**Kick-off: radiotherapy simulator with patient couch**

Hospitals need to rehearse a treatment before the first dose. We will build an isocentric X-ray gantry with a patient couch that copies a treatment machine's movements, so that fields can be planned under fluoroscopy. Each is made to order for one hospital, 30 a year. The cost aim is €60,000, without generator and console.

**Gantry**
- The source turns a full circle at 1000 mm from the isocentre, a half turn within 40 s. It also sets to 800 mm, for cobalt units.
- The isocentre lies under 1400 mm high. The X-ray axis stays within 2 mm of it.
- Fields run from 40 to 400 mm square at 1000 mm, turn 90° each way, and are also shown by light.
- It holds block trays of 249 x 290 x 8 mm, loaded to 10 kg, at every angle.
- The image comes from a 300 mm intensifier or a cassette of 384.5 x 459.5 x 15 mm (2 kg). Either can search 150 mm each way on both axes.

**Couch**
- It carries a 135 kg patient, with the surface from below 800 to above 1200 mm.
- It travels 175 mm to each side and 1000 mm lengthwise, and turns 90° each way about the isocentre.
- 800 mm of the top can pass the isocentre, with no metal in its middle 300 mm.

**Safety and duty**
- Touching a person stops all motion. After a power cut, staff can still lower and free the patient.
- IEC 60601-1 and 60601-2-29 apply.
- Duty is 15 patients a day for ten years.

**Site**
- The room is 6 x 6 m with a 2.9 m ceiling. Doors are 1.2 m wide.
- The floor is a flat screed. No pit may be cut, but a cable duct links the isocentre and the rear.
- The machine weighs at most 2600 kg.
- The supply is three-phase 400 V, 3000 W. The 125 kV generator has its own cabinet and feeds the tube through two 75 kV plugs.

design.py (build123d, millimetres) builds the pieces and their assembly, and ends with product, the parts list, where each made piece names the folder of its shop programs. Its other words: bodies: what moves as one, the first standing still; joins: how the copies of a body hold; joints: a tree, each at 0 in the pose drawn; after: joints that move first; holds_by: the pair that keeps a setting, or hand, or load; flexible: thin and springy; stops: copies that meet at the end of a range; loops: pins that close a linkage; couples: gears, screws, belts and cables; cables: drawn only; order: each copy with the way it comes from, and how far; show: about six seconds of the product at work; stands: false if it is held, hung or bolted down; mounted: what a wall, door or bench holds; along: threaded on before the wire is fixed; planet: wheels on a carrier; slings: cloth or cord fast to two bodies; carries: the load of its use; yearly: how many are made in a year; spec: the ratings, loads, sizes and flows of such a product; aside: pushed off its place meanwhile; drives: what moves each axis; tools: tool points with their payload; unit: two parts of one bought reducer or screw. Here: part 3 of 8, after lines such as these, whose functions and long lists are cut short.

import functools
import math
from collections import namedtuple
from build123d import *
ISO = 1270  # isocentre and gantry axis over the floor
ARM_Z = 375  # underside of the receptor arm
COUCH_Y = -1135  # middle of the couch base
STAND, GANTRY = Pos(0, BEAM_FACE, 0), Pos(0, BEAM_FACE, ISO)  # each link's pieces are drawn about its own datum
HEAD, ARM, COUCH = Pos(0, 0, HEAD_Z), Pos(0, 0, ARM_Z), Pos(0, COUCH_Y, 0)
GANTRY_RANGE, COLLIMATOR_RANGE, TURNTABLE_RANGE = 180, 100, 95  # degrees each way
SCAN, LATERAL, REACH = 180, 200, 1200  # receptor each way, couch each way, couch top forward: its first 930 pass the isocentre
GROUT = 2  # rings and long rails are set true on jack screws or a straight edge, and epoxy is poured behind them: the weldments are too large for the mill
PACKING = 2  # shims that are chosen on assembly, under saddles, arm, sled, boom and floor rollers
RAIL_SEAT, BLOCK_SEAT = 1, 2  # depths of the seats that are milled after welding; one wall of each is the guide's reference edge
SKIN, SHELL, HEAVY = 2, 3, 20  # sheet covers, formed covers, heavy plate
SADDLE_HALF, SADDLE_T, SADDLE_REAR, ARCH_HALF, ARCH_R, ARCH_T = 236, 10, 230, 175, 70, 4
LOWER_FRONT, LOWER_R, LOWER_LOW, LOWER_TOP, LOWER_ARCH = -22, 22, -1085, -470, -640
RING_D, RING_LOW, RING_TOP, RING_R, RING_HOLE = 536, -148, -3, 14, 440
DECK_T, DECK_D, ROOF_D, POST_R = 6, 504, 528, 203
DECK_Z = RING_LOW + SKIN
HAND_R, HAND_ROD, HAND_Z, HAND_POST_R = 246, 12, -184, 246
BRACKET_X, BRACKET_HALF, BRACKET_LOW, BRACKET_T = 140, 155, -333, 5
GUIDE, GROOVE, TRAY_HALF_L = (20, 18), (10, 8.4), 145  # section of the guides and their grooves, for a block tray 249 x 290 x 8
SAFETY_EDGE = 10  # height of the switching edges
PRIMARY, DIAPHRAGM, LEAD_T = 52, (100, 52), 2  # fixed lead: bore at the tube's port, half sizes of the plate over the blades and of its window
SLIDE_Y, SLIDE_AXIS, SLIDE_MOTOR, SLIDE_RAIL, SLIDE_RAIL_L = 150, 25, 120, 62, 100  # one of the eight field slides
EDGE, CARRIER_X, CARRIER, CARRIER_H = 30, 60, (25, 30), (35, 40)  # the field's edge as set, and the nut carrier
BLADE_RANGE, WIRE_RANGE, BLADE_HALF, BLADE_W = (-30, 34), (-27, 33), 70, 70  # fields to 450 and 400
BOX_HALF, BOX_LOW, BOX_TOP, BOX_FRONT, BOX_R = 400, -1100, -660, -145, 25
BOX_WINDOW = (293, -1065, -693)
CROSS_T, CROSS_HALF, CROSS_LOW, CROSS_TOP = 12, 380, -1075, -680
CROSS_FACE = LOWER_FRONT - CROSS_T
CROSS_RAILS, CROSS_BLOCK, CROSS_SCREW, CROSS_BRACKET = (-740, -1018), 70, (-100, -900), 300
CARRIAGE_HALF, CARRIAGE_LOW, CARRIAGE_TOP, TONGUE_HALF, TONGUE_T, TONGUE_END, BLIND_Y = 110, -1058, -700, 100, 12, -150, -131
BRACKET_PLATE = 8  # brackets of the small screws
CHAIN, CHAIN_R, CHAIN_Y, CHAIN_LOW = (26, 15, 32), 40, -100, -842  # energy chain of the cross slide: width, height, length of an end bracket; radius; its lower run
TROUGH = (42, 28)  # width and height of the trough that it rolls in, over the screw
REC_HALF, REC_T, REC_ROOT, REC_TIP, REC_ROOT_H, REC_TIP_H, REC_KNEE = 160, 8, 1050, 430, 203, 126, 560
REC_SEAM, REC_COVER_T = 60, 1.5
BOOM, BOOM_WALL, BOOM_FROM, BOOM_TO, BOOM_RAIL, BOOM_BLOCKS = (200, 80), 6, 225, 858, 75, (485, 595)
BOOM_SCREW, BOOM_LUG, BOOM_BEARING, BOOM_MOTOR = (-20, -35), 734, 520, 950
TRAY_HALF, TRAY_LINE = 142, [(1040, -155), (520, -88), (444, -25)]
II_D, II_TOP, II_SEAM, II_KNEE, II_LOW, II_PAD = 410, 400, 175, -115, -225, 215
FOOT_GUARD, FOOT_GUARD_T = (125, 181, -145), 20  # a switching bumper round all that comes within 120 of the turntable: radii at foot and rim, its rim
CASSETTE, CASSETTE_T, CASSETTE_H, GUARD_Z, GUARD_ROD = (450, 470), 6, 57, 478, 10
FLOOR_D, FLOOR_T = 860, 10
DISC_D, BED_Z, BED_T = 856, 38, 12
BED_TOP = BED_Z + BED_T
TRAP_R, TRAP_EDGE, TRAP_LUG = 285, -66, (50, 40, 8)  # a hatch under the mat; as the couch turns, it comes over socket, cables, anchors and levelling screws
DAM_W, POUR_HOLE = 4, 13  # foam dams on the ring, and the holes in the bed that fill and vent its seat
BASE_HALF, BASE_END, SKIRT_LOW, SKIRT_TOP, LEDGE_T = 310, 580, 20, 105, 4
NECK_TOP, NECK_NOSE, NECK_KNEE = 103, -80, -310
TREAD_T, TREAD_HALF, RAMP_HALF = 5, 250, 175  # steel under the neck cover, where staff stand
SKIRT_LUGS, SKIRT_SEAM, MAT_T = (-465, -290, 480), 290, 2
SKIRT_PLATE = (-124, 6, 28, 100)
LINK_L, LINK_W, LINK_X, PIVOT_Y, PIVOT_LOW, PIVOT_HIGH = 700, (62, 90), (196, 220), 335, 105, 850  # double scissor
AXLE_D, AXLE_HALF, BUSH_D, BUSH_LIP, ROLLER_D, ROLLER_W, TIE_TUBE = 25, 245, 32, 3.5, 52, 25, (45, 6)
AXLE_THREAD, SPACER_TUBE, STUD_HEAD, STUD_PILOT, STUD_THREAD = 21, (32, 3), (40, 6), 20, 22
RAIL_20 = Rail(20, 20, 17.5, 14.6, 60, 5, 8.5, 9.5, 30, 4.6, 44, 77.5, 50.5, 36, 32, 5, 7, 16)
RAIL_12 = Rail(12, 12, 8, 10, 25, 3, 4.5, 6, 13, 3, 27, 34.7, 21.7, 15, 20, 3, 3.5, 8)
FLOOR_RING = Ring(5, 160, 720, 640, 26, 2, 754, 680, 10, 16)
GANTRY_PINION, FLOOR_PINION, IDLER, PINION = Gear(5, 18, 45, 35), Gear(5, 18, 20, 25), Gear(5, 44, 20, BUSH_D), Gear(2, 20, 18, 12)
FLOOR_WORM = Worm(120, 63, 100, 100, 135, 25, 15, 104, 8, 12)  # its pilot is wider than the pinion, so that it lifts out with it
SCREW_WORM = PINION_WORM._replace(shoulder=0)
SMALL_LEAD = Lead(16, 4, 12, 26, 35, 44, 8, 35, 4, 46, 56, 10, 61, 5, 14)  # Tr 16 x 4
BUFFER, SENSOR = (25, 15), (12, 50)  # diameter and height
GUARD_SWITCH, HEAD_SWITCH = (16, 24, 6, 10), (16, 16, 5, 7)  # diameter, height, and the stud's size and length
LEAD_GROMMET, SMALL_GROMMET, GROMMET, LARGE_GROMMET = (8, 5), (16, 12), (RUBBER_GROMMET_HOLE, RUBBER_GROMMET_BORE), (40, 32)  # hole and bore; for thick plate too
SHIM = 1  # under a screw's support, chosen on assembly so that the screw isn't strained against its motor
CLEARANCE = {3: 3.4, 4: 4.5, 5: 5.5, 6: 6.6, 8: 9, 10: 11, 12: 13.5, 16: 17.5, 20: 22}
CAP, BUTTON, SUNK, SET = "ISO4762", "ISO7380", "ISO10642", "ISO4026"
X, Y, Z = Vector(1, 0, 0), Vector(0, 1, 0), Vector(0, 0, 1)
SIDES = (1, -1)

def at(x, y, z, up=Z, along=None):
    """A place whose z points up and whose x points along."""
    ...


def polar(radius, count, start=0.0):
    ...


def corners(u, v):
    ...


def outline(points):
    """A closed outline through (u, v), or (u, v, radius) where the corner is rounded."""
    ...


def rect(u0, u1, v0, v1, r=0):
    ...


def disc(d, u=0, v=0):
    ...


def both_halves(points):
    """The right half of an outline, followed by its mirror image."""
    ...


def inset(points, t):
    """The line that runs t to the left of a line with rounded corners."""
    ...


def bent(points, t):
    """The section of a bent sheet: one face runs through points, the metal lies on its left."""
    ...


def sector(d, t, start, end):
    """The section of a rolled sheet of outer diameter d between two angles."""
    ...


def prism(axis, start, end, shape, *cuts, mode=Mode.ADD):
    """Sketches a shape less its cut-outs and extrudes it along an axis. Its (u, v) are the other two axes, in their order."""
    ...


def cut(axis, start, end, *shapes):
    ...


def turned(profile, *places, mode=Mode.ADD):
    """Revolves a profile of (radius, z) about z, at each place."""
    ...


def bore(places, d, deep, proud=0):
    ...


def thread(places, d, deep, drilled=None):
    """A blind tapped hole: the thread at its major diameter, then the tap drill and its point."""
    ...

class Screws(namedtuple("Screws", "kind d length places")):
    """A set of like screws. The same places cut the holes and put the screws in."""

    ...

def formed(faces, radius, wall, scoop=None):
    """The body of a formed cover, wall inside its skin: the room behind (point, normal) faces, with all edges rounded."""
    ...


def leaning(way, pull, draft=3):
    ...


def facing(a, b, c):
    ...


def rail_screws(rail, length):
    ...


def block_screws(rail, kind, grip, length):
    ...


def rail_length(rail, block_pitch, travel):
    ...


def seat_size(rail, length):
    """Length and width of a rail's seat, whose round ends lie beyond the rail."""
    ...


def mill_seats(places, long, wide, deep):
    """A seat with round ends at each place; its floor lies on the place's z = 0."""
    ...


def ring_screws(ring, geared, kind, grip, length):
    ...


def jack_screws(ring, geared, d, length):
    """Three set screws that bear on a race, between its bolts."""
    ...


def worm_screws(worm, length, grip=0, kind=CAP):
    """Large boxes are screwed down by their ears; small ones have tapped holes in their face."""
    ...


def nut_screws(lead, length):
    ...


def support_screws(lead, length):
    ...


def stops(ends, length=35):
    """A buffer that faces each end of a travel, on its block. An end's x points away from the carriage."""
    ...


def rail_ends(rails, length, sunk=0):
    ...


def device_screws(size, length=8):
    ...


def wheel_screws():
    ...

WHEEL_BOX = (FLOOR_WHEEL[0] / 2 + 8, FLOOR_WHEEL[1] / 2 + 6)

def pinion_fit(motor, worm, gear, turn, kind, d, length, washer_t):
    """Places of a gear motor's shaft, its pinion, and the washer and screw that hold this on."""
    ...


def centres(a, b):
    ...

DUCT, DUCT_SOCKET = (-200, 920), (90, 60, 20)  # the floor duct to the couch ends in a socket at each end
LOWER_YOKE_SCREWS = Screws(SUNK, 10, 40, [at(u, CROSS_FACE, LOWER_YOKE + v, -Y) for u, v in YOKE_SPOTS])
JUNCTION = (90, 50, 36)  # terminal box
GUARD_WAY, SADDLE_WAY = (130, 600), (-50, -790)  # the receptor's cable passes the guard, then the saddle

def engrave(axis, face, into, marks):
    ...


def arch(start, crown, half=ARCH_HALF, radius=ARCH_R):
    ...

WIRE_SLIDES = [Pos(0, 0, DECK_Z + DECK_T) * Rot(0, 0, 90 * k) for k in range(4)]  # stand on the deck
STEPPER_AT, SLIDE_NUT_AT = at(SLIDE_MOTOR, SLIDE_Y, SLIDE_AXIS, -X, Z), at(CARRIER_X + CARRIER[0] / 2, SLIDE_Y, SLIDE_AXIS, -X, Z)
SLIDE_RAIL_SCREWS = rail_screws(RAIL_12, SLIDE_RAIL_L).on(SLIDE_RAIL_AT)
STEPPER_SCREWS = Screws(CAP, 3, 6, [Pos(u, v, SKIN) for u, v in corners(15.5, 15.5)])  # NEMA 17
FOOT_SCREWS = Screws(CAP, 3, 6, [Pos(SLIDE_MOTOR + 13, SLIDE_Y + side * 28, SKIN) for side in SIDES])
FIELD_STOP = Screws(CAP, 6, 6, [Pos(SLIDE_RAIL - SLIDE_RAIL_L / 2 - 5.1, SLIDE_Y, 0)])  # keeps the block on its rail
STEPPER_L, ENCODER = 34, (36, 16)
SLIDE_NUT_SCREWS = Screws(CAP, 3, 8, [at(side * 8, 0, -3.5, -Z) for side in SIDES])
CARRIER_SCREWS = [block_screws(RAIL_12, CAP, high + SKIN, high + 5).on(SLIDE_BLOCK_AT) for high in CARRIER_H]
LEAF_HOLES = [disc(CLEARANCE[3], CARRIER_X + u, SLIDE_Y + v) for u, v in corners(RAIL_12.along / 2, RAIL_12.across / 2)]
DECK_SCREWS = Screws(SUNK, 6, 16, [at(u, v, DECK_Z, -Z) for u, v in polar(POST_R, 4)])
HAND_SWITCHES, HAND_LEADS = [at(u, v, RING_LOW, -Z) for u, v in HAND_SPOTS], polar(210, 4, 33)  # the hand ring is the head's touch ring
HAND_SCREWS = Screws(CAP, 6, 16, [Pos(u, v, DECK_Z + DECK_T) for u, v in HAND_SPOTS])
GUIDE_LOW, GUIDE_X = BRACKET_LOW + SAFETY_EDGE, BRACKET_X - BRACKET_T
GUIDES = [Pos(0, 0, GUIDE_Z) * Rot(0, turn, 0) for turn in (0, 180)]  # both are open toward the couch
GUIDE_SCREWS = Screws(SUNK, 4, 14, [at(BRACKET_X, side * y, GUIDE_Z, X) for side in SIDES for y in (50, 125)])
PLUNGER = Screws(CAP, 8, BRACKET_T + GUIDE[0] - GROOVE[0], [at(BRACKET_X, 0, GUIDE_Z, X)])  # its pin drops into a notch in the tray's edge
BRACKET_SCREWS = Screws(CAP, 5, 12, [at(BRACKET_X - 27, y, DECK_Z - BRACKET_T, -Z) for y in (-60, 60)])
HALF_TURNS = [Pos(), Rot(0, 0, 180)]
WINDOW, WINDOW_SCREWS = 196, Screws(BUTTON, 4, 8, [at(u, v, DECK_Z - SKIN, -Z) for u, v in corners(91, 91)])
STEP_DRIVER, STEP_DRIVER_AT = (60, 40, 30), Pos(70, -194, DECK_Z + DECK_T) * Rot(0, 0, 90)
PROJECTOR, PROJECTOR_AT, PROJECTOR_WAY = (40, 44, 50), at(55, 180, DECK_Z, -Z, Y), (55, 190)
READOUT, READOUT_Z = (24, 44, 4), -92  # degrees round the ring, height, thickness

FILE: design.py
def make_diaphragm():
    half, window = DIAPHRAGM
    with BuildPart() as lead:  # it turns with the blades, and passes no more than their leads cover
        prism("z", -DECK_T - LEAD_T, -DECK_T, rect(-half, half, -half, half), rect(-window, window, -window, window))
    return lead.part


def make_lining():
    with BuildPart() as lead:  # against scatter from the blades
        prism("z", RING_LOW + RING_R + 1, -DECK_T - 2, disc(RING_D - 2 * SKIN), disc(RING_D - 2 * SKIN - 2))
        bore([at(0, -RING_D / 2, READOUT_Z, -Y)], 7, 5, 1)
    return lead.part


def make_deck():
    with BuildPart() as deck:
        prism("z", DECK_Z, DECK_Z + DECK_T, disc(DECK_D + 4), rect(-83, 83, -83, 83, 8), disc(9, *PROJECTOR_WAY), *[disc(LEAD_GROMMET[0], *spot) for spot in HAND_LEADS])
        DECK_SCREWS.clear()
        HAND_SCREWS.clear()
        for group in (SLIDE_RAIL_SCREWS.on(*WIRE_SLIDES), FOOT_SCREWS.on(*WIRE_SLIDES), FIELD_STOP.on(*WIRE_SLIDES), BRACKET_SCREWS.on(*HALF_TURNS), WINDOW_SCREWS, device_screws(STEP_DRIVER).on(STEP_DRIVER_AT), device_screws(PROJECTOR).on(PROJECTOR_AT)):
            group.tap()
    return deck.part


def make_collimator_ring():
    with BuildPart() as ring:
        with BuildSketch(Plane.XZ):
            add(bent([(RING_HOLE / 2, RING_LOW), (RING_D / 2, RING_LOW, RING_R), (RING_D / 2, RING_TOP)], SKIN))
        revolve(axis=Axis.Z)
        HAND_SCREWS.clear()
        bore([at(0, -RING_D / 2, READOUT_Z, -Y)], 7, 5, 1)
    return ring.part


def make_readout():
    wide, high, t = READOUT
    with BuildPart() as panel:
        prism("z", READOUT_Z - high / 2, READOUT_Z + high / 2, sector(RING_D + 2 * t, t, -90 - wide / 2, -90 + wide / 2))
        cut("z", READOUT_Z - high / 2 + 7, READOUT_Z + high / 2 - 7, sector(RING_D + 2 * t + 2, 2, -88.5 - wide / 2, -91.5 + wide / 2))
    return panel.part


def make_hand_ring():
    with BuildPart() as ring:  # its ends are butt-welded, but drawn with a gap
        with BuildSketch(Plane.XZ):
            add(disc(HAND_ROD, HAND_R, HAND_Z))
        revolve(axis=Axis.Z, revolution_arc=359.9)
    return ring.part


HAND_POST_H = RING_LOW - HEAD_SWITCH[1] - HAND_Z - HAND_ROD / 2


def make_post(d, high, tapped):
    """A round post, tapped at its foot, on whose top a rod is welded."""
    with BuildPart() as post:
        prism("z", 0, high, disc(d))
        thread([at(0, 0, 0, -Z)], tapped, 2.5 * tapped)
    return post.part


def make_hand_post():
    with BuildPart() as post:
        prism("z", 0, HAND_POST_H, disc(HAND_ROD), disc(HEAD_SWITCH[2]))
    return post.part


def make_tray_bracket():
    lights = [rect(side * 18, side * (BRACKET_HALF - 34), GUIDE_LOW + GUIDE[1], BRACKET_LOW + 115, 4) for side in SIDES]
    with BuildPart() as bracket:
        prism("y", -BRACKET_HALF, BRACKET_HALF, bent([(BRACKET_X, GUIDE_LOW), (BRACKET_X, DECK_Z, 13), (BRACKET_X - 40, DECK_Z)], BRACKET_T))
        cut("x", BRACKET_X - BRACKET_T, BRACKET_X, *lights)
        for group in (BRACKET_SCREWS, GUIDE_SCREWS, PLUNGER):
            group.clear()
    return bracket.part


def make_tray_guide(groove=True):
    (wide, high), r = GUIDE, GROOVE[1] / 2
    with BuildPart() as guide:  # the groove holds the tray at every angle of the gantry, and its shut end stops it
        prism("y", -BRACKET_HALF, BRACKET_HALF, rect(GUIDE_X - wide, GUIDE_X, -high / 2, high / 2))
        for group in (GUIDE_SCREWS, PLUNGER):
            group.on(GUIDES[0].inverse()).tap(wide)
        if groove:
            cut("x", GUIDE_X - wide, GUIDE_X - wide + GROOVE[0], rect(-BRACKET_HALF, TRAY_HALF_L, -r, r), disc(2 * r, TRAY_HALF_L))
    return guide.part


def make_plunger():
    tip = -PLUNGER.length
    with BuildPart() as plunger:  # sprung pin and knob are drawn as one with the body
        turned([(0, tip - 6), (2, tip - 6), (2.5, tip - 5), (2.5, tip), (4, tip), (4, 5), (3, 5), (3, 8), (8, 11), (8, 18, 2), (0, 18)])
        prism("z", 0, 5, outline(polar(10 / math.sqrt(3), 6)))
    return plunger.part


def make_head_edge():
    with BuildPart() as edge:  # the head's lowest face: a touch opens the stop loop
        prism("y", -BRACKET_HALF, BRACKET_HALF, outline([(GUIDE_X - GUIDE[0], GUIDE_LOW), (GUIDE_X - GUIDE[0], BRACKET_LOW, 6), (BRACKET_X, BRACKET_LOW, 6), (BRACKET_X, GUIDE_LOW)]))
    return edge.part


CROSSHAIR = [((-70, 0), (-2, 0)), ((2, 0), (70, 0)), ((0, -70), (0, 70))]


def make_crosshair_window():
    with BuildPart() as pane:
        prism("z", DECK_Z - SKIN, DECK_Z, rect(-WINDOW / 2, WINDOW / 2, -WINDOW / 2, WINDOW / 2, 6))
        engrave("z", DECK_Z - SKIN, 1, CROSSHAIR)
        WINDOW_SCREWS.clear()
    return pane.part


def make_cross_wires():
    with BuildPart() as wires:  # they lie over the engraved cross, and mark the central ray in the X-ray image
        prism("z", DECK_Z, DECK_Z + 0.5, [rect(-80, 80, -0.25, 0.25), rect(-0.25, 0.25, -80, 80)])
    return wires.part


def make_stepper():
    with BuildPart() as motor:
        Box(42.3, 42.3, STEPPER_L, align=(Align.CENTER, Align.CENTER, Align.MAX))
        chamfer(motor.edges().filter_by(Axis.Z), 4.5)
        prism("z", 0, 2, disc(22))
        prism("z", -STEPPER_L - ENCODER[1], -STEPPER_L, disc(ENCODER[0]))
        bore([Pos(0, 0, 2)], 8.2, 9)
        STEPPER_SCREWS.tap(0.5)
    return motor.part


def make_stepper_screw():
    with BuildPart() as screw:
        turned([(0, -6.8), (4, -6.8), (4, 99.2), (3.2, 100), (0, 100)])
    return screw.part


def make_stepper_nut():
    with BuildPart() as nut:
        turned([(4.05, -5), (5.1, -5), (5.1, -3.5), (11, -3.5), (11, 0), (5.1, 0), (5.1, 10), (4.05, 10)])
        SLIDE_NUT_SCREWS.clear()
    return nut.part


def make_stepper_bracket():
    with BuildPart() as bracket:
        prism("y", SLIDE_Y - 35, SLIDE_Y + 35, bent([(SLIDE_MOTOR - SKIN, 46), (SLIDE_MOTOR - SKIN, 0, 3.6), (SLIDE_MOTOR + 20, 0)], SKIN))
        bore([STEPPER_AT], 22.3, 0, SKIN)
        STEPPER_SCREWS.on(STEPPER_AT).clear()
        FOOT_SCREWS.clear()
    return bracket.part


def make_carrier(level=0):
    with BuildPart() as carrier:
        prism("z", RAIL_12.rise, RAIL_12.rise + CARRIER_H[level], rect(CARRIER_X - CARRIER[0] / 2, CARRIER_X + CARRIER[0] / 2, SLIDE_Y - CARRIER[1] / 2, SLIDE_Y + CARRIER[1] / 2))
        bore([SLIDE_NUT_AT], 10.5, 0, CARRIER[0])
        CARRIER_SCREWS[level].clear()
        SLIDE_NUT_SCREWS.on(SLIDE_NUT_AT).tap_blind()
    return carrier.part


def leaf_arm():
    return [(CARRIER_X + 14, BLADE_HALF + 8, 4), (CARRIER_X + 14, SLIDE_Y + 16, 3), (CARRIER_X - 14, SLIDE_Y + 16, 3), (CARRIER_X - 14, BLADE_HALF + 8, 4)]


def make_blade():
    edge, back, half = EDGE + 0.1, EDGE + BLADE_W, BLADE_HALF + 8
    with BuildPart() as blade:
        prism("z", 0, SKIN, outline([(edge, -half), (back, -half, 4), (back, half, 4), *leaf_arm(), (edge, half)]), *LEAF_HOLES)
    return blade.part


def make_blade_lead():
    with BuildPart() as lead:
        prism("z", SKIN, 2 * SKIN, rect(EDGE + 0.1, EDGE + BLADE_W, -BLADE_HALF, BLADE_HALF))
    return lead.part


def make_wire_bow():
    tip, back, half = EDGE - 2.5, EDGE + BLADE_W + 1, BLADE_HALF + 8
    with BuildPart() as bow:
        prism("z", 0, SKIN, outline([(tip, -half), (back, -half, 4), (back, half, 4), *leaf_arm(), (tip, half), (tip, half - 12), (back - 10, half - 12, 4), (back - 10, 12 - half, 4), (tip, 12 - half)]), *LEAF_HOLES)
    return bow.part


def make_field_wire():
    with BuildPart() as wire:
        prism("y", -BLADE_HALF, BLADE_HALF, disc(0.6, EDGE, SKIN + 0.4))
        prism("z", SKIN, SKIN + 0.8, [rect(EDGE - 2, EDGE + 2, side * (BLADE_HALF - 2), side * (BLADE_HALF + 6)) for side in SIDES])  # crimped end tabs
    return wire.part


# ================================================================ receptor: cross slide
CROSS_RAIL_L = rail_length(RAIL_20, 2 * CROSS_BLOCK, 2 * SCAN)
CROSS_RAILS_AT = [at(0, CROSS_FACE + RAIL_SEAT, z, -Y, X) for z in CROSS_RAILS]
CROSS_RAIL_SCREWS = rail_screws(RAIL_20, CROSS_RAIL_L).on(*CROSS_RAILS_AT)
CROSS_BLOCKS_AT = [rail * Pos(side * CROSS_BLOCK, 0, 0) for rail in CROSS_RAILS_AT for side in SIDES]
CROSS_BLOCK_SCREWS = block_screws(RAIL_20, CAP, 10, 16).on(*CROSS_BLOCKS_AT)

CROSS_STOPS = stops(rail_ends(CROSS_RAILS_AT[:1], CROSS_RAIL_L, RAIL_SEAT), 40)
CARRIAGE_BACK = CROSS_FACE + RAIL_SEAT - RAIL_20.rise
CARRIAGE_SEATS, CARRIAGE_SEAT = [at(0, CARRIAGE_BACK, z - shift, Y, X) for z, shift in zip(CROSS_RAILS, (1, 0))], (2 * CARRIAGE_HALF + 50, RAIL_20.block_w + 2.1)
CROSS_MOTOR = at(CROSS_BRACKET + BRACKET_PLATE, *CROSS_SCREW, X, Z) * Rot(0, 0, 180)
CROSS_MOTOR_SCREWS = worm_screws(SCREW_WORM, 16, BRACKET_PLATE).on(CROSS_MOTOR)
SMALL_WASHER = Pos(0, 0, SCREW_WORM.thick)
SMALL_END_SCREW = Screws(BUTTON, 5, 12, [SMALL_WASHER * Pos(0, 0, 1.5)])
CROSS_SUPPORT = at(-CROSS_BRACKET - BRACKET_PLATE - SHIM, *CROSS_SCREW, X, Z) * Rot(0, 0, 180)
CROSS_SUPPORT_SCREWS = support_screws(SMALL_LEAD, 16).on(CROSS_SUPPORT)
CROSS_SPAN = 2 * (CROSS_BRACKET + BRACKET_PLATE) + SHIM - 3
CROSS_NUT = at(-TONGUE_T / 2, *CROSS_SCREW, X, Z)
CROSS_NUT_SCREWS = nut_screws(SMALL_LEAD, 16).on(CROSS_NUT)
BLIND_SCREWS = Screws(BUTTON, 4, 10, [at(side * (CROSS_BRACKET + BRACKET_PLATE / 2), BLIND_Y - 1.5, z, -Y) for side in SIDES for z in (-800, -960)])
BOX_POSTS = [at(side * 350, CROSS_FACE, z, -Y) for side in SIDES for z in (-715, -1052)]
BOX_POST_H = CROSS_FACE - BOX_FRONT - SHELL
BOX_SCREWS = Screws(BUTTON, 6, 12, [p * Pos(0, 0, BOX_POST_H + SHELL) for p in BOX_POSTS])
TONGUES = (CARRIAGE_TOP - TONGUE_T / 2, CARRIAGE_LOW + TONGUE_T / 2)
TONGUE_SCREWS = Screws(CAP, 6, 25, [at(x, TONGUE_END - 10, z, -Y) for z in TONGUES for x in (-84, -28, 28, 84)])
CROSS_JUNCTION = at(-345, CROSS_FACE, -805, -Y, X)
FLAT_JUNCTION = (60, 50, 24)
TONGUE_WAY, BOOM_WAY = 13, (800, 93)  # cable ways: half the slot in the tongue, the hole in the boom's side
BOOM_LOOP_LOW = BOOM_WAY[1] - 2 * CHAIN_R  # the intensifier's lead rolls on the arm's floor, in a bight as wide as the chain's
FROM_BOX = ARM.inverse() * GANTRY
TROUGH_FLOOR, CHAIN_TOP = CHAIN_LOW - CHAIN[1] / 2, CHAIN_LOW + 2 * CHAIN_R + CHAIN[1] / 2
TROUGH_SCREWS = Screws(CAP, 4, 8, [at(side * (CROSS_BRACKET - SKIN), CHAIN_Y + v, TROUGH_FLOOR - 18, -X * side) for side in SIDES for v in (-8, 8)])
CHAIN_ENDS = [at(-30, CHAIN_Y, TROUGH_FLOOR, Z, X), at(33, CHAIN_Y, CHAIN_TOP, -Z, X)]
CHAIN_SCREWS = Screws(SUNK, 4, 10, [Pos(side * 8, 0, 3) for side in SIDES])


def make_cross_plate(seats=True):
    with BuildPart() as plate:
        prism("y", CROSS_FACE, LOWER_FRONT, rect(-CROSS_HALF, CROSS_HALF, CROSS_LOW, CROSS_TOP, 15), disc(SMALL_GROMMET[0], *SADDLE_WAY))
        CROSS_RAIL_SCREWS.tap()
        LOWER_YOKE_SCREWS.clear()
        CROSS_STOPS.screws.tap(0)
        bore(BOX_POSTS, 6, CROSS_T)
        device_screws(FLAT_JUNCTION).on(CROSS_JUNCTION).tap()
        if seats:
            mill_seats(CROSS_RAILS_AT, *seat_size(RAIL_20, CROSS_RAIL_L), RAIL_SEAT)
    return plate.part


def cross_bracket(side, hole):
    prism("x", side * CROSS_BRACKET, side * (CROSS_BRACKET + BRACKET_PLATE), rect(BLIND_Y, CROSS_FACE, -975, -770), disc(hole, *CROSS_SCREW), rect(-110, -41, CHAIN_LOW - 12, -782, 5))
    BLIND_SCREWS.tap_blind()
    TROUGH_SCREWS.tap()


def make_cross_motor_bracket():
    with BuildPart() as bracket:
        cross_bracket(1, SCREW_WORM.pilot + 0.4)
        CROSS_MOTOR_SCREWS.clear()
    return bracket.part


def make_cross_bearing_bracket():
    with BuildPart() as bracket:
        cross_bracket(-1, SMALL_LEAD.pilot + 0.4)
        CROSS_SUPPORT_SCREWS.tap()
    return bracket.part


def make_cross_carriage(seats=True):
    with BuildPart() as plate:
        prism("y", CARRIAGE_BACK - 10, CARRIAGE_BACK + BLOCK_SEAT, rect(-CARRIAGE_HALF, CARRIAGE_HALF, CARRIAGE_LOW, CARRIAGE_TOP))
        CROSS_BLOCK_SCREWS.clear()
        if seats:
            mill_seats(CARRIAGE_SEATS, *CARRIAGE_SEAT, BLOCK_SEAT)
    return plate.part


def make_cable_trough():
    (wide, high), low, r = TROUGH, TROUGH_FLOOR - SKIN, 2 * SKIN
    near, far = CHAIN_Y - wide / 2, CHAIN_Y + wide / 2
    with BuildPart() as trough:  # parts the cables from the screw, from bracket to bracket
        prism("x", 12 - CROSS_BRACKET, CROSS_BRACKET - 12, bent([(near, low + high), (near, low, r), (far, low, r), (far, low + high)], SKIN))
        prism("y", near + r + 1, far - r - 1, bent(both_halves([(CROSS_BRACKET, TROUGH_FLOOR - 26), (CROSS_BRACKET, TROUGH_FLOOR, r)]), SKIN))
        TROUGH_SCREWS.clear()
        CHAIN_SCREWS.on(CHAIN_ENDS[0]).clinch()
    return trough.part


def make_chain_lug():
    x = CHAIN_ENDS[1].position.X
    with BuildPart() as lug:  # tows the chain's moving end
        prism("z", CHAIN_TOP, CHAIN_TOP + BRACKET_PLATE, rect(x - 14, x + 14, CHAIN_Y - CHAIN[0] / 2, CARRIAGE_BACK - 10))
        CHAIN_SCREWS.on(CHAIN_ENDS[1]).tap()
    return lug.part


@functools.cache
def make_chain_end():
    wide, high, long = CHAIN
    with BuildPart() as bracket:  # the links between the two brackets are drawn with the cables
        prism("x", -long / 2, long / 2, rect(-wide / 2, wide / 2, 0, high), rect(3 - wide / 2, wide / 2 - 3, 3, high))
        CHAIN_SCREWS.clear()
    return bracket.part


def make_tongue():
    with BuildPart() as tongue:
        prism("z", TONGUES[0] - TONGUE_T / 2, TONGUES[0] + TONGUE_T / 2, rect(-TONGUE_HALF, TONGUE_HALF, TONGUE_END, CARRIAGE_BACK - 10), rect(-TONGUE_WAY, TONGUE_WAY, TONGUE_END - 9, CARRIAGE_BACK - 22, 5))
        TONGUE_SCREWS.tap_blind()
    return tongue.part


def make_cross_lug():
    with BuildPart() as lug:
        prism("x", -TONGUE_T / 2, TONGUE_T / 2, rect(CROSS_SCREW[0] - 26, CARRIAGE_BACK - 10, CROSS_SCREW[1] - 35, CROSS_SCREW[1] + 35), disc(SMALL_LEAD.nut_d + 0.4, *CROSS_SCREW))
        CROSS_NUT_SCREWS.tap()
    return lug.part


def make_blind():
    half = CROSS_BRACKET + 16
    with BuildPart() as blind:
        prism("y", BLIND_Y - 1.5, BLIND_Y, rect(-half, half, CARRIAGE_LOW + TONGUE_T + 2, CARRIAGE_TOP - TONGUE_T - 2, 3))
        BLIND_SCREWS.clear()
    return blind.part


def make_window_edge():
    (half, low, high), back = BOX_WINDOW, BLIND_Y - 1.5
    with BuildPart() as edge:  # a finger that a tongue pushes toward the window's end meets this first
        prism("z", low + 4, high - 4, outline([(half - 0.5, back), (half - SAFETY_EDGE, back), (half - SAFETY_EDGE, BOX_FRONT + 1, 4), (half - 0.5, BOX_FRONT + 1)]))
    return edge.part


@functools.cache
def box_cover_body(wall):
    rim, slope = LOWER_FRONT - 1, math.tan(math.radians(3))
    faces = [((0, BOX_FRONT, 0), -Y), ((0, rim + 60, 0), Y), ((0, rim, BOX_LOW), leaning(-Z, -Y)), ((0, rim, LOWER_TOP), leaning(Z, -Y)), facing((0, BOX_FRONT, BOX_TOP), (1, BOX_FRONT, BOX_TOP), (0, rim - 18, LOWER_TOP))]
    for side in SIDES:
        faces += [((side * BOX_HALF, rim, 0), leaning(X * side, -Y)), ((side * BOX_HALF, rim, BOX_TOP), leaning((side * (LOWER_TOP - BOX_TOP), 0, BOX_HALF - SADDLE_HALF - 20), -Y))]
    flare = [Plane.XZ.offset(-y) * arch(LOWER_TOP + 200, LOWER_ARCH - BOX_R - slope * (rim - y), ARCH_HALF + BOX_R + slope * (rim - y), ARCH_R + BOX_R + slope * (rim - y)) for y in (rim + 100, BOX_FRONT - 20)]
    return formed(faces, BOX_R, wall, Solid.make_loft([face.outer_wire() for face in flare], True))


def make_box_cover():
    half, low, high = BOX_WINDOW
    with BuildPart() as cover:
        add(box_cover_body(0))
        add(box_cover_body(SHELL), mode=Mode.SUBTRACT)
        split(bisect_by=Plane.XZ.offset(1 - LOWER_FRONT))
        cut("y", BOX_FRONT - 1, BOX_FRONT + 8, rect(-half, half, low, high, 4))
        BOX_SCREWS.clear()
    return cover.part


# ================================================================ receptor: arm, boom and intensifier
BOOM_LOW = REC_T + PACKING + RAIL_20.rise - RAIL_SEAT
BOOM_RAIL_L = rail_length(RAIL_20, BOOM_BLOCKS[1] - BOOM_BLOCKS[0], 2 * SCAN)
BOOM_RAILS_AT = [at(side * BOOM_RAIL, sum(BOOM_BLOCKS) / 2, BOOM_LOW + RAIL_SEAT, -Z, Y) for side in SIDES]
BOOM_RAIL_SCREWS = rail_screws(RAIL_20, BOOM_RAIL_L).on(*BOOM_RAILS_AT)
BOOM_BLOCKS_AT = [at(side * BOOM_RAIL, y, BOOM_LOW + RAIL_SEAT, -Z, Y) for side in SIDES for y in BOOM_BLOCKS]
BOOM_BLOCK_SCREWS = block_screws(RAIL_20, CAP, REC_T + PACKING, 16).on(*BOOM_BLOCKS_AT)
BOOM_STOPS = stops(rail_ends(BOOM_RAILS_AT[:1], BOOM_RAIL_L, RAIL_SEAT))
BOOM_MOTOR_AT = at(BOOM_SCREW[0], BOOM_MOTOR + BRACKET_PLATE, BOOM_SCREW[1], Y, X)
BOOM_MOTOR_SCREWS = worm_screws(SCREW_WORM, 16, BRACKET_PLATE).on(BOOM_MOTOR_AT)
BOOM_SUPPORT = at(BOOM_SCREW[0], BOOM_BEARING - SHIM, BOOM_SCREW[1], Y, X)
BOOM_SUPPORT_SCREWS = support_screws(SMALL_LEAD, 16).on(BOOM_SUPPORT)
BOOM_SPAN = BOOM_MOTOR + BRACKET_PLATE - BOOM_BEARING + SHIM - 3
BOOM_INLET = at(-BOOM[0] / 2, *BOOM_WAY, -X)
BOOM_NUT = at(BOOM_SCREW[0], BOOM_LUG, BOOM_SCREW[1], Y, X)
BOOM_NUT_SCREWS = nut_screws(SMALL_LEAD, 16).on(BOOM_NUT)
REC_LINE = [(REC_ROOT, REC_ROOT_H), (REC_KNEE, REC_TIP_H, 100), (REC_TIP, REC_TIP_H)]
REC_SLOPE = Vector(0, REC_ROOT - REC_KNEE, REC_ROOT_H - REC_TIP_H).normalized()
REC_LID_SCREWS = Screws(BUTTON, 4, 10, [at(*(Vector(side * (REC_HALF - REC_T / 2), REC_KNEE, REC_TIP_H) + REC_SLOPE * run + X.cross(REC_SLOPE) * SKIN), X.cross(REC_SLOPE)) for side in SIDES for run in range(60, 480, 130)])
TRAY_SCREWS = Screws(BUTTON, 4, 10, [at(side * (REC_HALF - 8), y, -SHELL, -Z) for side in SIDES for y in (500, 740, 980)])
REC_COVER_SCREWS = Screws(BUTTON, 4, 8, [at(side * (REC_HALF + REC_COVER_T), y, REC_SEAM + 10, X * side) for side in SIDES for y in range(REC_TIP + 30, REC_ROOT, 140)])
II_BOLTS = Screws(CAP, 8, 25, [at(u, BOOM_FROM, BOOM_LOW + BOOM[1] / 2 + v, Y) for u, v in corners(120, 32)])
CASSETTE_SCREWS = Screws(SUNK, 6, 20, [Pos(u, v, II_TOP + CASSETTE_T) for u, v in polar(180, 4)])
GUARD_SPOTS = [(u, v) for u, v in corners(CASSETTE[0] / 2 - 9, CASSETTE[1] / 2 - 40)]
GUARD_SWITCHES, GUARD_LEADS = [Pos(u, v, II_TOP + CASSETTE_T) for u, v in GUARD_SPOTS], [(u, v + math.copysign(22, v)) for u, v in GUARD_SPOTS]
GUARD_POST_H = GUARD_Z - GUARD_ROD / 2 - II_TOP - CASSETTE_T - GUARD_SWITCH[1]
GUARD_POST_SCREWS = Screws(CAP, 6, 16, [at(u, v, II_TOP, -Z) for u, v in GUARD_SPOTS])
TUNNEL = (CASSETTE[0] / 2 - 19, CASSETTE[1] / 2 - 6)
GRID, GRID_H, GRID_GUIDE, GRID_GROOVE = (381, 448, 3), 18, (20, 32), (7, 3.4)  # the grid is a drawer in two grooved guides
GRID_Z = II_TOP + CASSETTE_T + SKIN + GRID_H
GRID_POSTS = [Pos(u, v, GRID_Z - GRID_H) * Rot(0, 0, 30) for u, v in corners(TUNNEL[0] - 8, TUNNEL[1] - 30)]  # they guide the cassette, 389 apart
GRID_MID, GRID_GUIDE_X = GRID_Z + GRID_GUIDE[1] / 2, TUNNEL[0] - SKIN - GRID_GUIDE[0]
GRID_PLUNGER = PLUNGER._replace(places=[at(TUNNEL[0], 0, GRID_MID, X)])  # it holds the grid at every angle of the gantry
COVER_SCREWS = Screws(BUTTON, 4, 40, [p * Pos(0, 0, GRID_H + GRID_GUIDE[1] + SKIN) for p in GRID_POSTS])
ROOT_WAY = TONGUES[0] + ISO - ARM_Z


def make_root_plate():
    low = CARRIAGE_LOW + ISO - ARM_Z - 5
    with BuildPart() as plate:
        prism("y", REC_ROOT, REC_ROOT + 10, outline(both_halves([(CARRIAGE_HALF, low), (REC_HALF, -10), (REC_HALF, REC_ROOT_H + SKIN)])), rect(-TONGUE_WAY, TONGUE_WAY, ROOT_WAY - 7, ROOT_WAY + 7, 5))
        TONGUE_SCREWS.on(FROM_BOX).clear()
    return plate.part


def make_arm_floor():
    slot = rect(BOOM_SCREW[0] - 31, BOOM_SCREW[0] + 31, BOOM_LUG - SCAN - 8, BOOM_LUG + TONGUE_T + SCAN + 8, 5)
    with BuildPart() as plate:
        prism("z", 0, REC_T, rect(-REC_HALF, REC_HALF, REC_TIP, REC_ROOT), slot, rect(92, 132, 980, 1002, 10))
        BOOM_BLOCK_SCREWS.clear()
        TRAY_SCREWS.tap()
    return plate.part


def make_arm_wall():
    with BuildPart() as wall:
        prism("x", REC_HALF - REC_T, REC_HALF, outline([(REC_TIP, REC_T), (REC_ROOT, REC_T), *REC_LINE]))
        REC_LID_SCREWS.tap_blind()
        REC_COVER_SCREWS.tap()
    return wall.part


def make_arm_cover():
    with BuildPart() as cover:
        prism("x", REC_HALF, REC_HALF + REC_COVER_T, outline([(REC_TIP, REC_SEAM), (REC_ROOT, REC_SEAM), *REC_LINE]))
        REC_COVER_SCREWS.clear()
    return cover.part


def make_arm_lid():
    with BuildPart() as lid:
        prism("x", -REC_HALF, REC_HALF, bent([(REC_ROOT - REC_SLOPE.Y, REC_ROOT_H - REC_SLOPE.Z), *REC_LINE[1:]], -SKIN))
        REC_LID_SCREWS.clear()
    return lid.part


def boom_bracket(y, hole):
    x, z = BOOM_SCREW
    prism("y", y, y + BRACKET_PLATE, rect(x - 34, x + 34, z - 31, 0), disc(hole, x, z))


def make_boom_motor_bracket():
    with BuildPart() as bracket:
        boom_bracket(BOOM_MOTOR, SCREW_WORM.pilot + 0.4)
        BOOM_MOTOR_SCREWS.clear()
    return bracket.part


def make_boom_bearing_bracket():
    with BuildPart() as bracket:
        boom_bracket(BOOM_BEARING, SMALL_LEAD.pilot + 0.4)
        BOOM_SUPPORT_SCREWS.tap()
    return bracket.part


@functools.cache
def tray_body(wall):
    rear, knee, nose = TRAY_LINE
    faces = [((0, 0, 60), Z), ((0, rear[0], 0), leaning(Y, -Z)), ((0, nose[0] - 2, 0), leaning(-Y, -Z)), facing((0, *rear), (1, *rear), (0, *knee)), facing((0, *knee), (1, *knee), (0, *nose))]
    return formed(faces + [((side * TRAY_HALF, 0, 0), leaning(X * side, -Z)) for side in SIDES], 22, wall)


def make_arm_tray():
    with BuildPart() as tray:
        add(tray_body(0))
        prism("z", -SHELL, 0, rect(-REC_HALF, REC_HALF, REC_TIP, REC_ROOT - 1))
        add(tray_body(SHELL), mode=Mode.SUBTRACT)
        split(bisect_by=Plane.XY, keep=Keep.BOTTOM)
        TRAY_SCREWS.clear()
    return tray.part


def make_boom(seats=True):
    half, high = BOOM[0] / 2, BOOM_LOW + BOOM[1]
    with BuildPart() as tube:
        prism("y", BOOM_FROM, BOOM_TO, rect(-half, half, BOOM_LOW, high, 2 * BOOM_WALL), rect(BOOM_WALL - half, half - BOOM_WALL, BOOM_LOW + BOOM_WALL, high - BOOM_WALL, BOOM_WALL))
        BOOM_RAIL_SCREWS.tap()
        BOOM_STOPS.screws.tap()
        bore([BOOM_INLET], SMALL_GROMMET[0], BOOM_WALL)
        if seats:
            mill_seats(BOOM_RAILS_AT, *seat_size(RAIL_20, BOOM_RAIL_L), RAIL_SEAT)
    return tube.part


def make_boom_plate():
    with BuildPart() as plate:
        prism("y", II_PAD, BOOM_FROM, rect(-135, 135, BOOM_LOW - 12, BOOM_LOW + BOOM[1] + 12, 8), disc(30, 0, BOOM_LOW + BOOM[1] / 2))
        II_BOLTS.clear()
    return plate.part


def make_boom_lug():
    x, z = BOOM_SCREW
    with BuildPart() as lug:
        prism("y", BOOM_LUG, BOOM_LUG + TONGUE_T, rect(x - 27, x + 27, z - 26, BOOM_LOW), disc(SMALL_LEAD.nut_d + 0.4, x, z))
        BOOM_NUT_SCREWS.tap()
    return lug.part


def guarded_foot():
    foot, rim, z = FOOT_GUARD
    return [(0, II_LOW + FOOT_GUARD_T), (foot - 10, II_LOW + FOOT_GUARD_T), (rim - 24, z), (rim, z)]


def make_foot_guard():
    with BuildPart() as bumper:  # it switches at 40 N and then gives 15; the lift stops within 3
        turned([(0, II_LOW), (FOOT_GUARD[0], II_LOW, 25), *guarded_foot()[::-1]])
    return bumper.part


def make_intensifier():
    r = II_D / 2
    with BuildPart() as housing:
        turned([*guarded_foot(), (r - 3, II_KNEE, 70), (r - 3, II_SEAM - 3), (r, II_SEAM), (r, II_TOP - 38), (r + 4, II_TOP - 38), (r + 4, II_TOP), (150, II_TOP), (150, II_TOP - 6), (0, II_TOP - 6)])
        prism("y", 120, II_PAD, rect(-135, 135, BOOM_LOW - 12, BOOM_LOW + BOOM[1] + 12, 8))
        II_BOLTS.tap(3)
        CASSETTE_SCREWS.tap(3)
    return housing.part


def make_cassette_plate():
    with BuildPart() as plate:
        prism("z", II_TOP, II_TOP + CASSETTE_T, rect(-CASSETTE[0] / 2, CASSETTE[0] / 2, -CASSETTE[1] / 2, CASSETTE[1] / 2, 10), disc(310), *[disc(LEAD_GROMMET[0], *spot) for spot in GUARD_LEADS])
        CASSETTE_SCREWS.clear()
        GUARD_POST_SCREWS.clear()
        bore(GRID_POSTS, 4, CASSETTE_T + SKIN)
    return plate.part


def make_cassette_tray():
    (u, v), low, r = TUNNEL, II_TOP + CASSETTE_T, 2 * SKIN
    with BuildPart() as tray:  # a 35 x 43 cassette to ISO 4090, 384.5 x 459.5 x 15, slides in under the grid from the gantry's side
        prism("y", r + 1 - v, v - r - 1, bent([(-u, low + CASSETTE_H), (-u, low, r), (u, low, r), (u, low + CASSETTE_H)], SKIN))
        prism("x", r + 1 - u, u - r - 1, bent([(-v, low + CASSETTE_H), (-v, low, r), (0, low)], SKIN))
        cut("z", low, low + SKIN, disc(310))
        bore(GRID_POSTS, CLEARANCE[4], SKIN)
        GRID_PLUNGER.clear()
    return tray.part


def make_grid_guide(groove=True):
    (wide, high), (deep, gap), half = GRID_GUIDE, GRID_GROOVE, GRID[1] / 2
    with BuildPart() as guide:
        prism("y", -half, half, rect(GRID_GUIDE_X, GRID_GUIDE_X + wide, GRID_Z, GRID_Z + high))
        COVER_SCREWS.clear()
        GRID_PLUNGER.tap(wide)
        if groove:
            cut("y", -half, half, rect(GRID_GUIDE_X, GRID_GUIDE_X + deep, GRID_MID - gap / 2, GRID_MID + gap / 2))
    return guide.part


def make_grid():
    u, v, t = GRID[0] / 2, GRID[1] / 2, GRID[2]
    with BuildPart() as grid:  # its strips run along y; for a scan of more than 100 across them it is drawn out toward the gantry by its tab
        prism("z", GRID_MID - t / 2, GRID_MID + t / 2, [rect(-u, u, -v, v, 4), rect(-50, 50, 0, v + 22, 8)], rect(-35, 35, v + 3, v + 15, 5), rect(u - 6.5, u, -2.7, 2.7))
    return grid.part


def make_cassette_cover():
    u, v, low = TUNNEL[0] - SKIN - 0.5, GRID[1] / 2, GRID_Z + GRID_GUIDE[1]
    with BuildPart() as cover:
        prism("z", low, low + SKIN, rect(-u, u, -v, v, 4))
        COVER_SCREWS.clear()
    return cover.part


GUARD_LOOP = (CASSETTE[0] / 2 - 9, CASSETTE[1] / 2 + 8, 24)  # half width, half length, corner radius


def make_touch_guard():
    u, v, r = GUARD_LOOP
    with BuildPart() as guard:  # its ends are butt-welded, but drawn with a gap
        with BuildLine(Plane.XY.offset(GUARD_Z)) as path:
            FilletPolyline((0.2, v), (u, v), (u, -v), (-u, -v), (-u, v), (-0.2, v), radius=r)
        with BuildSketch(Plane((0.2, v, GUARD_Z), z_dir=X)):
            Circle(GUARD_ROD / 2)
        sweep(path=path.line)
    return guard.part


def make_guard_post():
    return make_post(GUARD_SWITCH[0], GUARD_POST_H, 6)


# ================================================================ turntable and couch base
FLOOR_BEARING = at(0, 0, BED_Z - GROUT, -Z, X)
FLOOR_BOLTS = ring_screws(FLOOR_RING, True, SUNK, FLOOR_T, 30).on(FLOOR_BEARING)
BED_BOLTS = ring_screws(FLOOR_RING, False, SUNK, BED_T + GROUT, 30).on(FLOOR_BEARING)
BED_JACKS = jack_screws(FLOOR_RING, False, 8, 12)
POUR_HOLES = [Pos(u, v, -GROUT) for u, v in polar(FLOOR_RING.plain_pcd / 2, FLOOR_RING.count) if all(math.dist((u, v), tuple(p.position)[:2]) > 1 for p in BED_JACKS.places)]
TRAP_LUGS = [Rot(0, 0, angle) for angle in (-5, 58, 122, 185)]
TRAP_SCREW = Screws(SUNK, 6, 20, [Pos(TRAP_R - 14, 0, BED_TOP)])
FLOOR_ANCHORS = Screws(SUNK, 10, FLOOR_T, [Pos(u, v, FLOOR_T) for u, v in polar(240, 8, 22.5)])  # countersunk, flush under the cables
LEVELLING_SCREWS = Screws(SET, 10, FLOOR_T, [Pos(u, v, FLOOR_T) for u, v in polar(260, 4, 45)])
IDLER_Y = -centres(FLOOR_RING, IDLER)
FLOOR_MOTOR = at(0, IDLER_Y - centres(IDLER, FLOOR_PINION), BED_TOP, Z, -X)
FLOOR_FIT = pinion_fit(FLOOR_MOTOR, FLOOR_WORM, FLOOR_PINION, -90 + 180 / FLOOR_PINION.teeth, BUTTON, 8, 20, 3)
FLOOR_MOTOR_SCREWS = worm_screws(FLOOR_WORM, 25).on(FLOOR_MOTOR)
GEAR_LOW = BED_TOP - FLOOR_WORM.shoulder - IDLER.wide
IDLER_AT = Pos(0, IDLER_Y, GEAR_LOW) * Rot(0, 0, 90)
IDLER_BUSH = at(0, IDLER_Y, GEAR_LOW, -Z)
STUD_SHOULDER = GEAR_LOW - BUSH_LIP - 0.2
IDLER_SCREW = Screws(CAP, 10, 25, [Pos(0, IDLER_Y, BED_TOP + 5)])
FLAG_R = 290
FLOOR_FLAGS = Screws(CAP, 8, 10, [Pos(*polar(FLAG_R, 1, -90 + side * TURNTABLE_RANGE)[0], FLOOR_T) for side in SIDES])  # trip the end switch
FLOOR_SENSOR = Pos(0, -FLAG_R, FLOOR_T + 9)  # 1 over the flags
WHEEL_R, WHEEL_ANGLE = 1660, 6  # the rollers' axes point at the isocentre, and each carries about 2 kN
WHEELS = [Rot(0, 0, side * WHEEL_ANGLE) * Pos(0, -WHEEL_R, BED_TOP + PACKING) for side in SIDES]  # shimmed to the building's screed, which is ground level along their arc
WHEEL_SHIMS = [place * Pos(side * 60, 0, -PACKING) for place in WHEELS for side in SIDES]
WHEEL_SCREWS = wheel_screws().on(*WHEELS)
BED_WAY, FLOOR_SOCKET = (62, 118, -295, -190), Pos(0, 0, FLOOR_T)
BED_HALF, BED_REAR, BASE_FRONT = BASE_HALF - SKIN, COUCH_Y - BASE_END + SKIN, COUCH_Y + BASE_END
RIB_X, RIB_T = 264, 12
NECK_SCREWS = Screws(BUTTON, 5, 20, [Pos(side * (LINK_X[1] - 0.5 - HEAVY / 2), y, NECK_TOP) for side in SIDES for y in (-400, -500)])
SKIRT_SCREWS = Screws(BUTTON, 6, 10, [at(side * BASE_HALF, y, 88, X * side) for side in SIDES for y in SKIRT_LUGS])
LEDGE_SCREWS = Screws(SUNK, 4, 12, [Pos(side * (BED_HALF - 5), y - 18, SKIRT_TOP + LEDGE_T) for side in SIDES for y in SKIRT_LUGS])
BASE_JUNCTION, BASE_EARTH = Pos(130, 150, BED_TOP), Pos(133, 225, BED_TOP)
BASE_EARTH_SCREW = Screws(CAP, 6, 12, [BASE_EARTH * Pos(0, 0, 1.6)])
RISE = (PIVOT_HIGH - PIVOT_LOW) / 2  # of one stage


def roller_y(lift=0):
    return PIVOT_Y - math.sqrt(LINK_L ** 2 - (RISE + lift / 2) ** 2)


def make_floor_plate():
    with BuildPart() as plate:
        prism("z", 0, FLOOR_T, disc(FLOOR_D), disc(40))
        FLOOR_ANCHORS.clear()
        LEVELLING_SCREWS.tap()
        FLOOR_BOLTS.clear()
        FLOOR_FLAGS.tap()
        device_screws(DUCT_SOCKET).on(FLOOR_SOCKET).tap()
    return plate.part


def trap(gap=0):
    r, edge = TRAP_R - gap, TRAP_EDGE + gap
    half = math.sqrt(r ** 2 - edge ** 2)
    return Face(Wire([Edge.make_three_point_arc((half, edge), (0, r), (-half, edge)), Edge.make_line((-half, edge), (half, edge))]))


def make_bed_hatch():
    with BuildPart() as lid:
        prism("z", BED_Z, BED_TOP, trap(1))
        TRAP_SCREW.on(*TRAP_LUGS).clear()
        bore([Pos(side * 150, 90, BED_TOP) for side in SIDES], 8, BED_T)  # M8 for two lifting handles
    return lid.part


def make_hatch_lug():
    long, wide, t = TRAP_LUG
    with BuildPart() as lug:
        prism("z", BED_Z - t, BED_Z, rect(TRAP_R - long / 2, TRAP_R + long / 2, -wide / 2, wide / 2, 4))
        TRAP_SCREW.tap()
    return lug.part


def bed_seat():
    """The room between the two dams, from one side of their stop round to the other."""
    return sector(FLOOR_RING.race - 2 * DAM_W, (FLOOR_RING.race - FLOOR_RING.bore) / 2 - 2 * DAM_W, 51, 410)


def make_grout_dam():
    with BuildPart() as dam:  # stuck onto the ring before the bed is lowered, and drawn as squeezed
        prism("z", -GROUT, 0, disc(FLOOR_RING.race), disc(FLOOR_RING.bore), bed_seat())
    return dam.part


def make_bed_grout():
    with BuildPart() as grout:  # it is injected at every other hole until it rises in those between; the bolts are waxed
        prism("z", -GROUT, 0, bed_seat())
        turned([(0, 0), (POUR_HOLE / 2, 0), (POUR_HOLE / 2, -BED_T / 2), (0, -BED_T / 2)], *POUR_HOLES)
        ring_screws(FLOOR_RING, False, CAP, GROUT, GROUT).clear()
        BED_JACKS.tap(0)
    return grout.part


def make_bed():
    with BuildPart() as bed:  # turntable disc, neck and floor of the couch base in one
        prism("z", BED_Z, BED_TOP, [disc(DISC_D), rect(-BED_HALF, BED_HALF, BED_REAR, 0, 4)], disc(FLOOR_WORM.pilot + 0.4, 0, FLOOR_MOTOR.position.Y), rect(*BED_WAY, 10), trap())
        BED_BOLTS.clear()
        bore([FLOOR_BEARING * hole for hole in POUR_HOLES], POUR_HOLE, BED_T)
        bore([Pos(0, IDLER_Y, BED_TOP)], STUD_PILOT, BED_T)
        cut("z", BED_Z, BED_TOP, *[Pos(0, 0, -BED_TOP - PACKING) * place * rect(-WHEEL_BOX[0] - 0.5, WHEEL_BOX[0] + 0.5, -WHEEL_BOX[1] - 0.5, WHEEL_BOX[1] + 0.5, 4) for place in WHEELS])
        for group in (FLOOR_MOTOR_SCREWS, WHEEL_SCREWS, BASE_EARTH_SCREW.on(COUCH), MOTOR_FOOT_SCREWS.on(*MOTOR_FEET).on(COUCH), YAW_RAIL_SCREWS.on(COUCH)):
            group.tap()
        bore(BED_JACKS.on(FLOOR_BEARING).places, BED_JACKS.d, BED_T, GROUT)
        bore([FLOOR_SENSOR], SENSOR[0], 0, SENSOR[1])
        device_screws(JUNCTION).on(COUCH * BASE_JUNCTION).tap()
    return bed.part


RIM_GAP = math.degrees(math.asin((BASE_HALF + 1) / (DISC_D / 2)))


def make_disc_rim():
    with BuildPart() as rim:
        prism("z", FLOOR_T + 4, BED_TOP + MAT_T, sector(DISC_D + 20, 10, RIM_GAP - 90, 270 - RIM_GAP))
    return rim.part


def make_roller_shim():
    with BuildPart() as shim:
        prism("z", 0, PACKING, rect(-10, 10, -WHEEL_BOX[1] - 2, WHEEL_BOX[1] + 2, 4), *[disc(CLEARANCE[8], 0, p.position.Y) for p in wheel_screws().places[1:3]])
    return shim.part


def make_disc_mat():
    neck = both_halves([(BASE_HALF + 1, -DISC_D), (BASE_HALF + 1, NECK_KNEE), (BASE_HALF + (NECK_KNEE - NECK_NOSE) / 2, NECK_NOSE + 2, 30)])
    with BuildPart() as mat:
        prism("z", BED_TOP, BED_TOP + MAT_T, disc(DISC_D - 1), outline(neck))
    return mat.part

def make_pivot_rib():
    y, crest = COUCH_Y + PIVOT_Y, NECK_TOP - SHELL - TREAD_T
    with BuildPart() as rib:
        prism("x", LINK_X[1] - 0.5 - HEAVY, LINK_X[1] - 0.5, outline([(-305, BED_TOP), (-305, BED_TOP + 10), (-380, crest), (y + 150, crest, 30), (y + 50, PIVOT_LOW + 35, 30), (y - 40, PIVOT_LOW + 35, 30), (y - 110, 80, 30), (y - 380, BED_TOP + 10), (y - 380, BED_TOP)]), disc(AXLE_D, y, PIVOT_LOW))
        NECK_SCREWS.tap_blind()
    return rib.part


def make_side_rib():
    with BuildPart() as rib:
        prism("x", RIB_X, RIB_X + RIB_T, outline([(-340, BED_TOP), (-340, BED_TOP + 8), (-440, 84), (-1200, 84), (-1300, 72), (BED_REAR + 20, 72), (BED_REAR + 20, BED_TOP)]))
    return rib.part


def make_skirt_lug():
    y = SKIRT_LUGS[0]
    with BuildPart() as lug:
        prism("x", BED_HALF - 10, BED_HALF, rect(y - 30, y + 15, BED_TOP, SKIRT_TOP))
        SKIRT_SCREWS.tap()
        LEDGE_SCREWS.tap_blind()
    return lug.part


def make_skirt(side=1):
    nose = -math.sqrt((DISC_D / 2 + 11) ** 2 - BED_HALF ** 2) - COUCH_Y
    with BuildPart() as skirt:  # the two halves meet next to the right rear corner
        prism("z", SKIRT_LOW, SKIRT_TOP, bent([(SKIRT_SEAM + side * 0.25, -BASE_END), (side * BASE_HALF, -BASE_END, 2 * SKIN + 1), (side * BASE_HALF, nose)], side * SKIN))
        cut("x", side * BED_HALF, side * BASE_HALF, outline([(BASE_END, SKIRT_TOP), (BASE_END + 20, SKIRT_TOP), (nose, BED_TOP), (nose, SKIRT_TOP)]), rect(402, 434, 62, 98, 15))
        SKIRT_SCREWS.clear()
    return skirt.part


def make_skirt_plate():
    with BuildPart() as plate:
        prism("x", -BASE_HALF - 1, -BASE_HALF, rect(*SKIRT_PLATE, 3))
    return plate.part


def make_neck_tread():
    slope = math.atan2(NECK_TOP - BED_TOP, NECK_NOSE - NECK_KNEE)
    run = (SHELL + TREAD_T) / math.tan(slope)  # its toe stands on the bed
    toe = (NECK_NOSE - run * math.cos(slope), BED_TOP + run * math.sin(slope))
    with BuildPart() as tread:
        prism("x", -TREAD_HALF, TREAD_HALF, bent(inset([toe, (NECK_KNEE, NECK_TOP, 22), (BASE_FRONT + 2, NECK_TOP)], SHELL), TREAD_T))
        cut("z", BED_TOP, NECK_TOP, *[rect(side * RAMP_HALF, side * TREAD_HALF, NECK_KNEE - 20, 0) for side in SIDES])
        NECK_SCREWS.clear()
    return tread.part


@functools.cache
def neck_body(wall):
    faces = [((0, 0, NECK_TOP), Z), ((0, 0, BED_TOP - 70), -Z), ((0, BASE_FRONT - 40, BED_TOP), leaning(-Y, Z)), facing((0, NECK_NOSE, BED_TOP), (0, NECK_KNEE, NECK_TOP), (1, NECK_KNEE, NECK_TOP)), ((0, NECK_NOSE + 40, BED_TOP), leaning(Y, Z))]
    for side in SIDES:
        faces += [((side * (BED_HALF - 1), 0, BED_TOP), leaning(X * side, Z, 8)), ((side * BED_HALF, NECK_KNEE, BED_TOP), leaning((side * 2, 1, 0), Z, 30))]
    return formed(faces, 22, wall)


def make_neck_cover():
    with BuildPart() as cover:
        add(neck_body(0))
        add(neck_body(SHELL), mode=Mode.SUBTRACT)
        split(bisect_by=Plane.XY.offset(BED_TOP + 0.5))
        split(bisect_by=Plane.XZ.offset(-BASE_FRONT), keep=Keep.BOTTOM)
        split(bisect_by=Plane.XZ.offset(8 - NECK_NOSE))
        NECK_SCREWS.clear()
    return cover.part
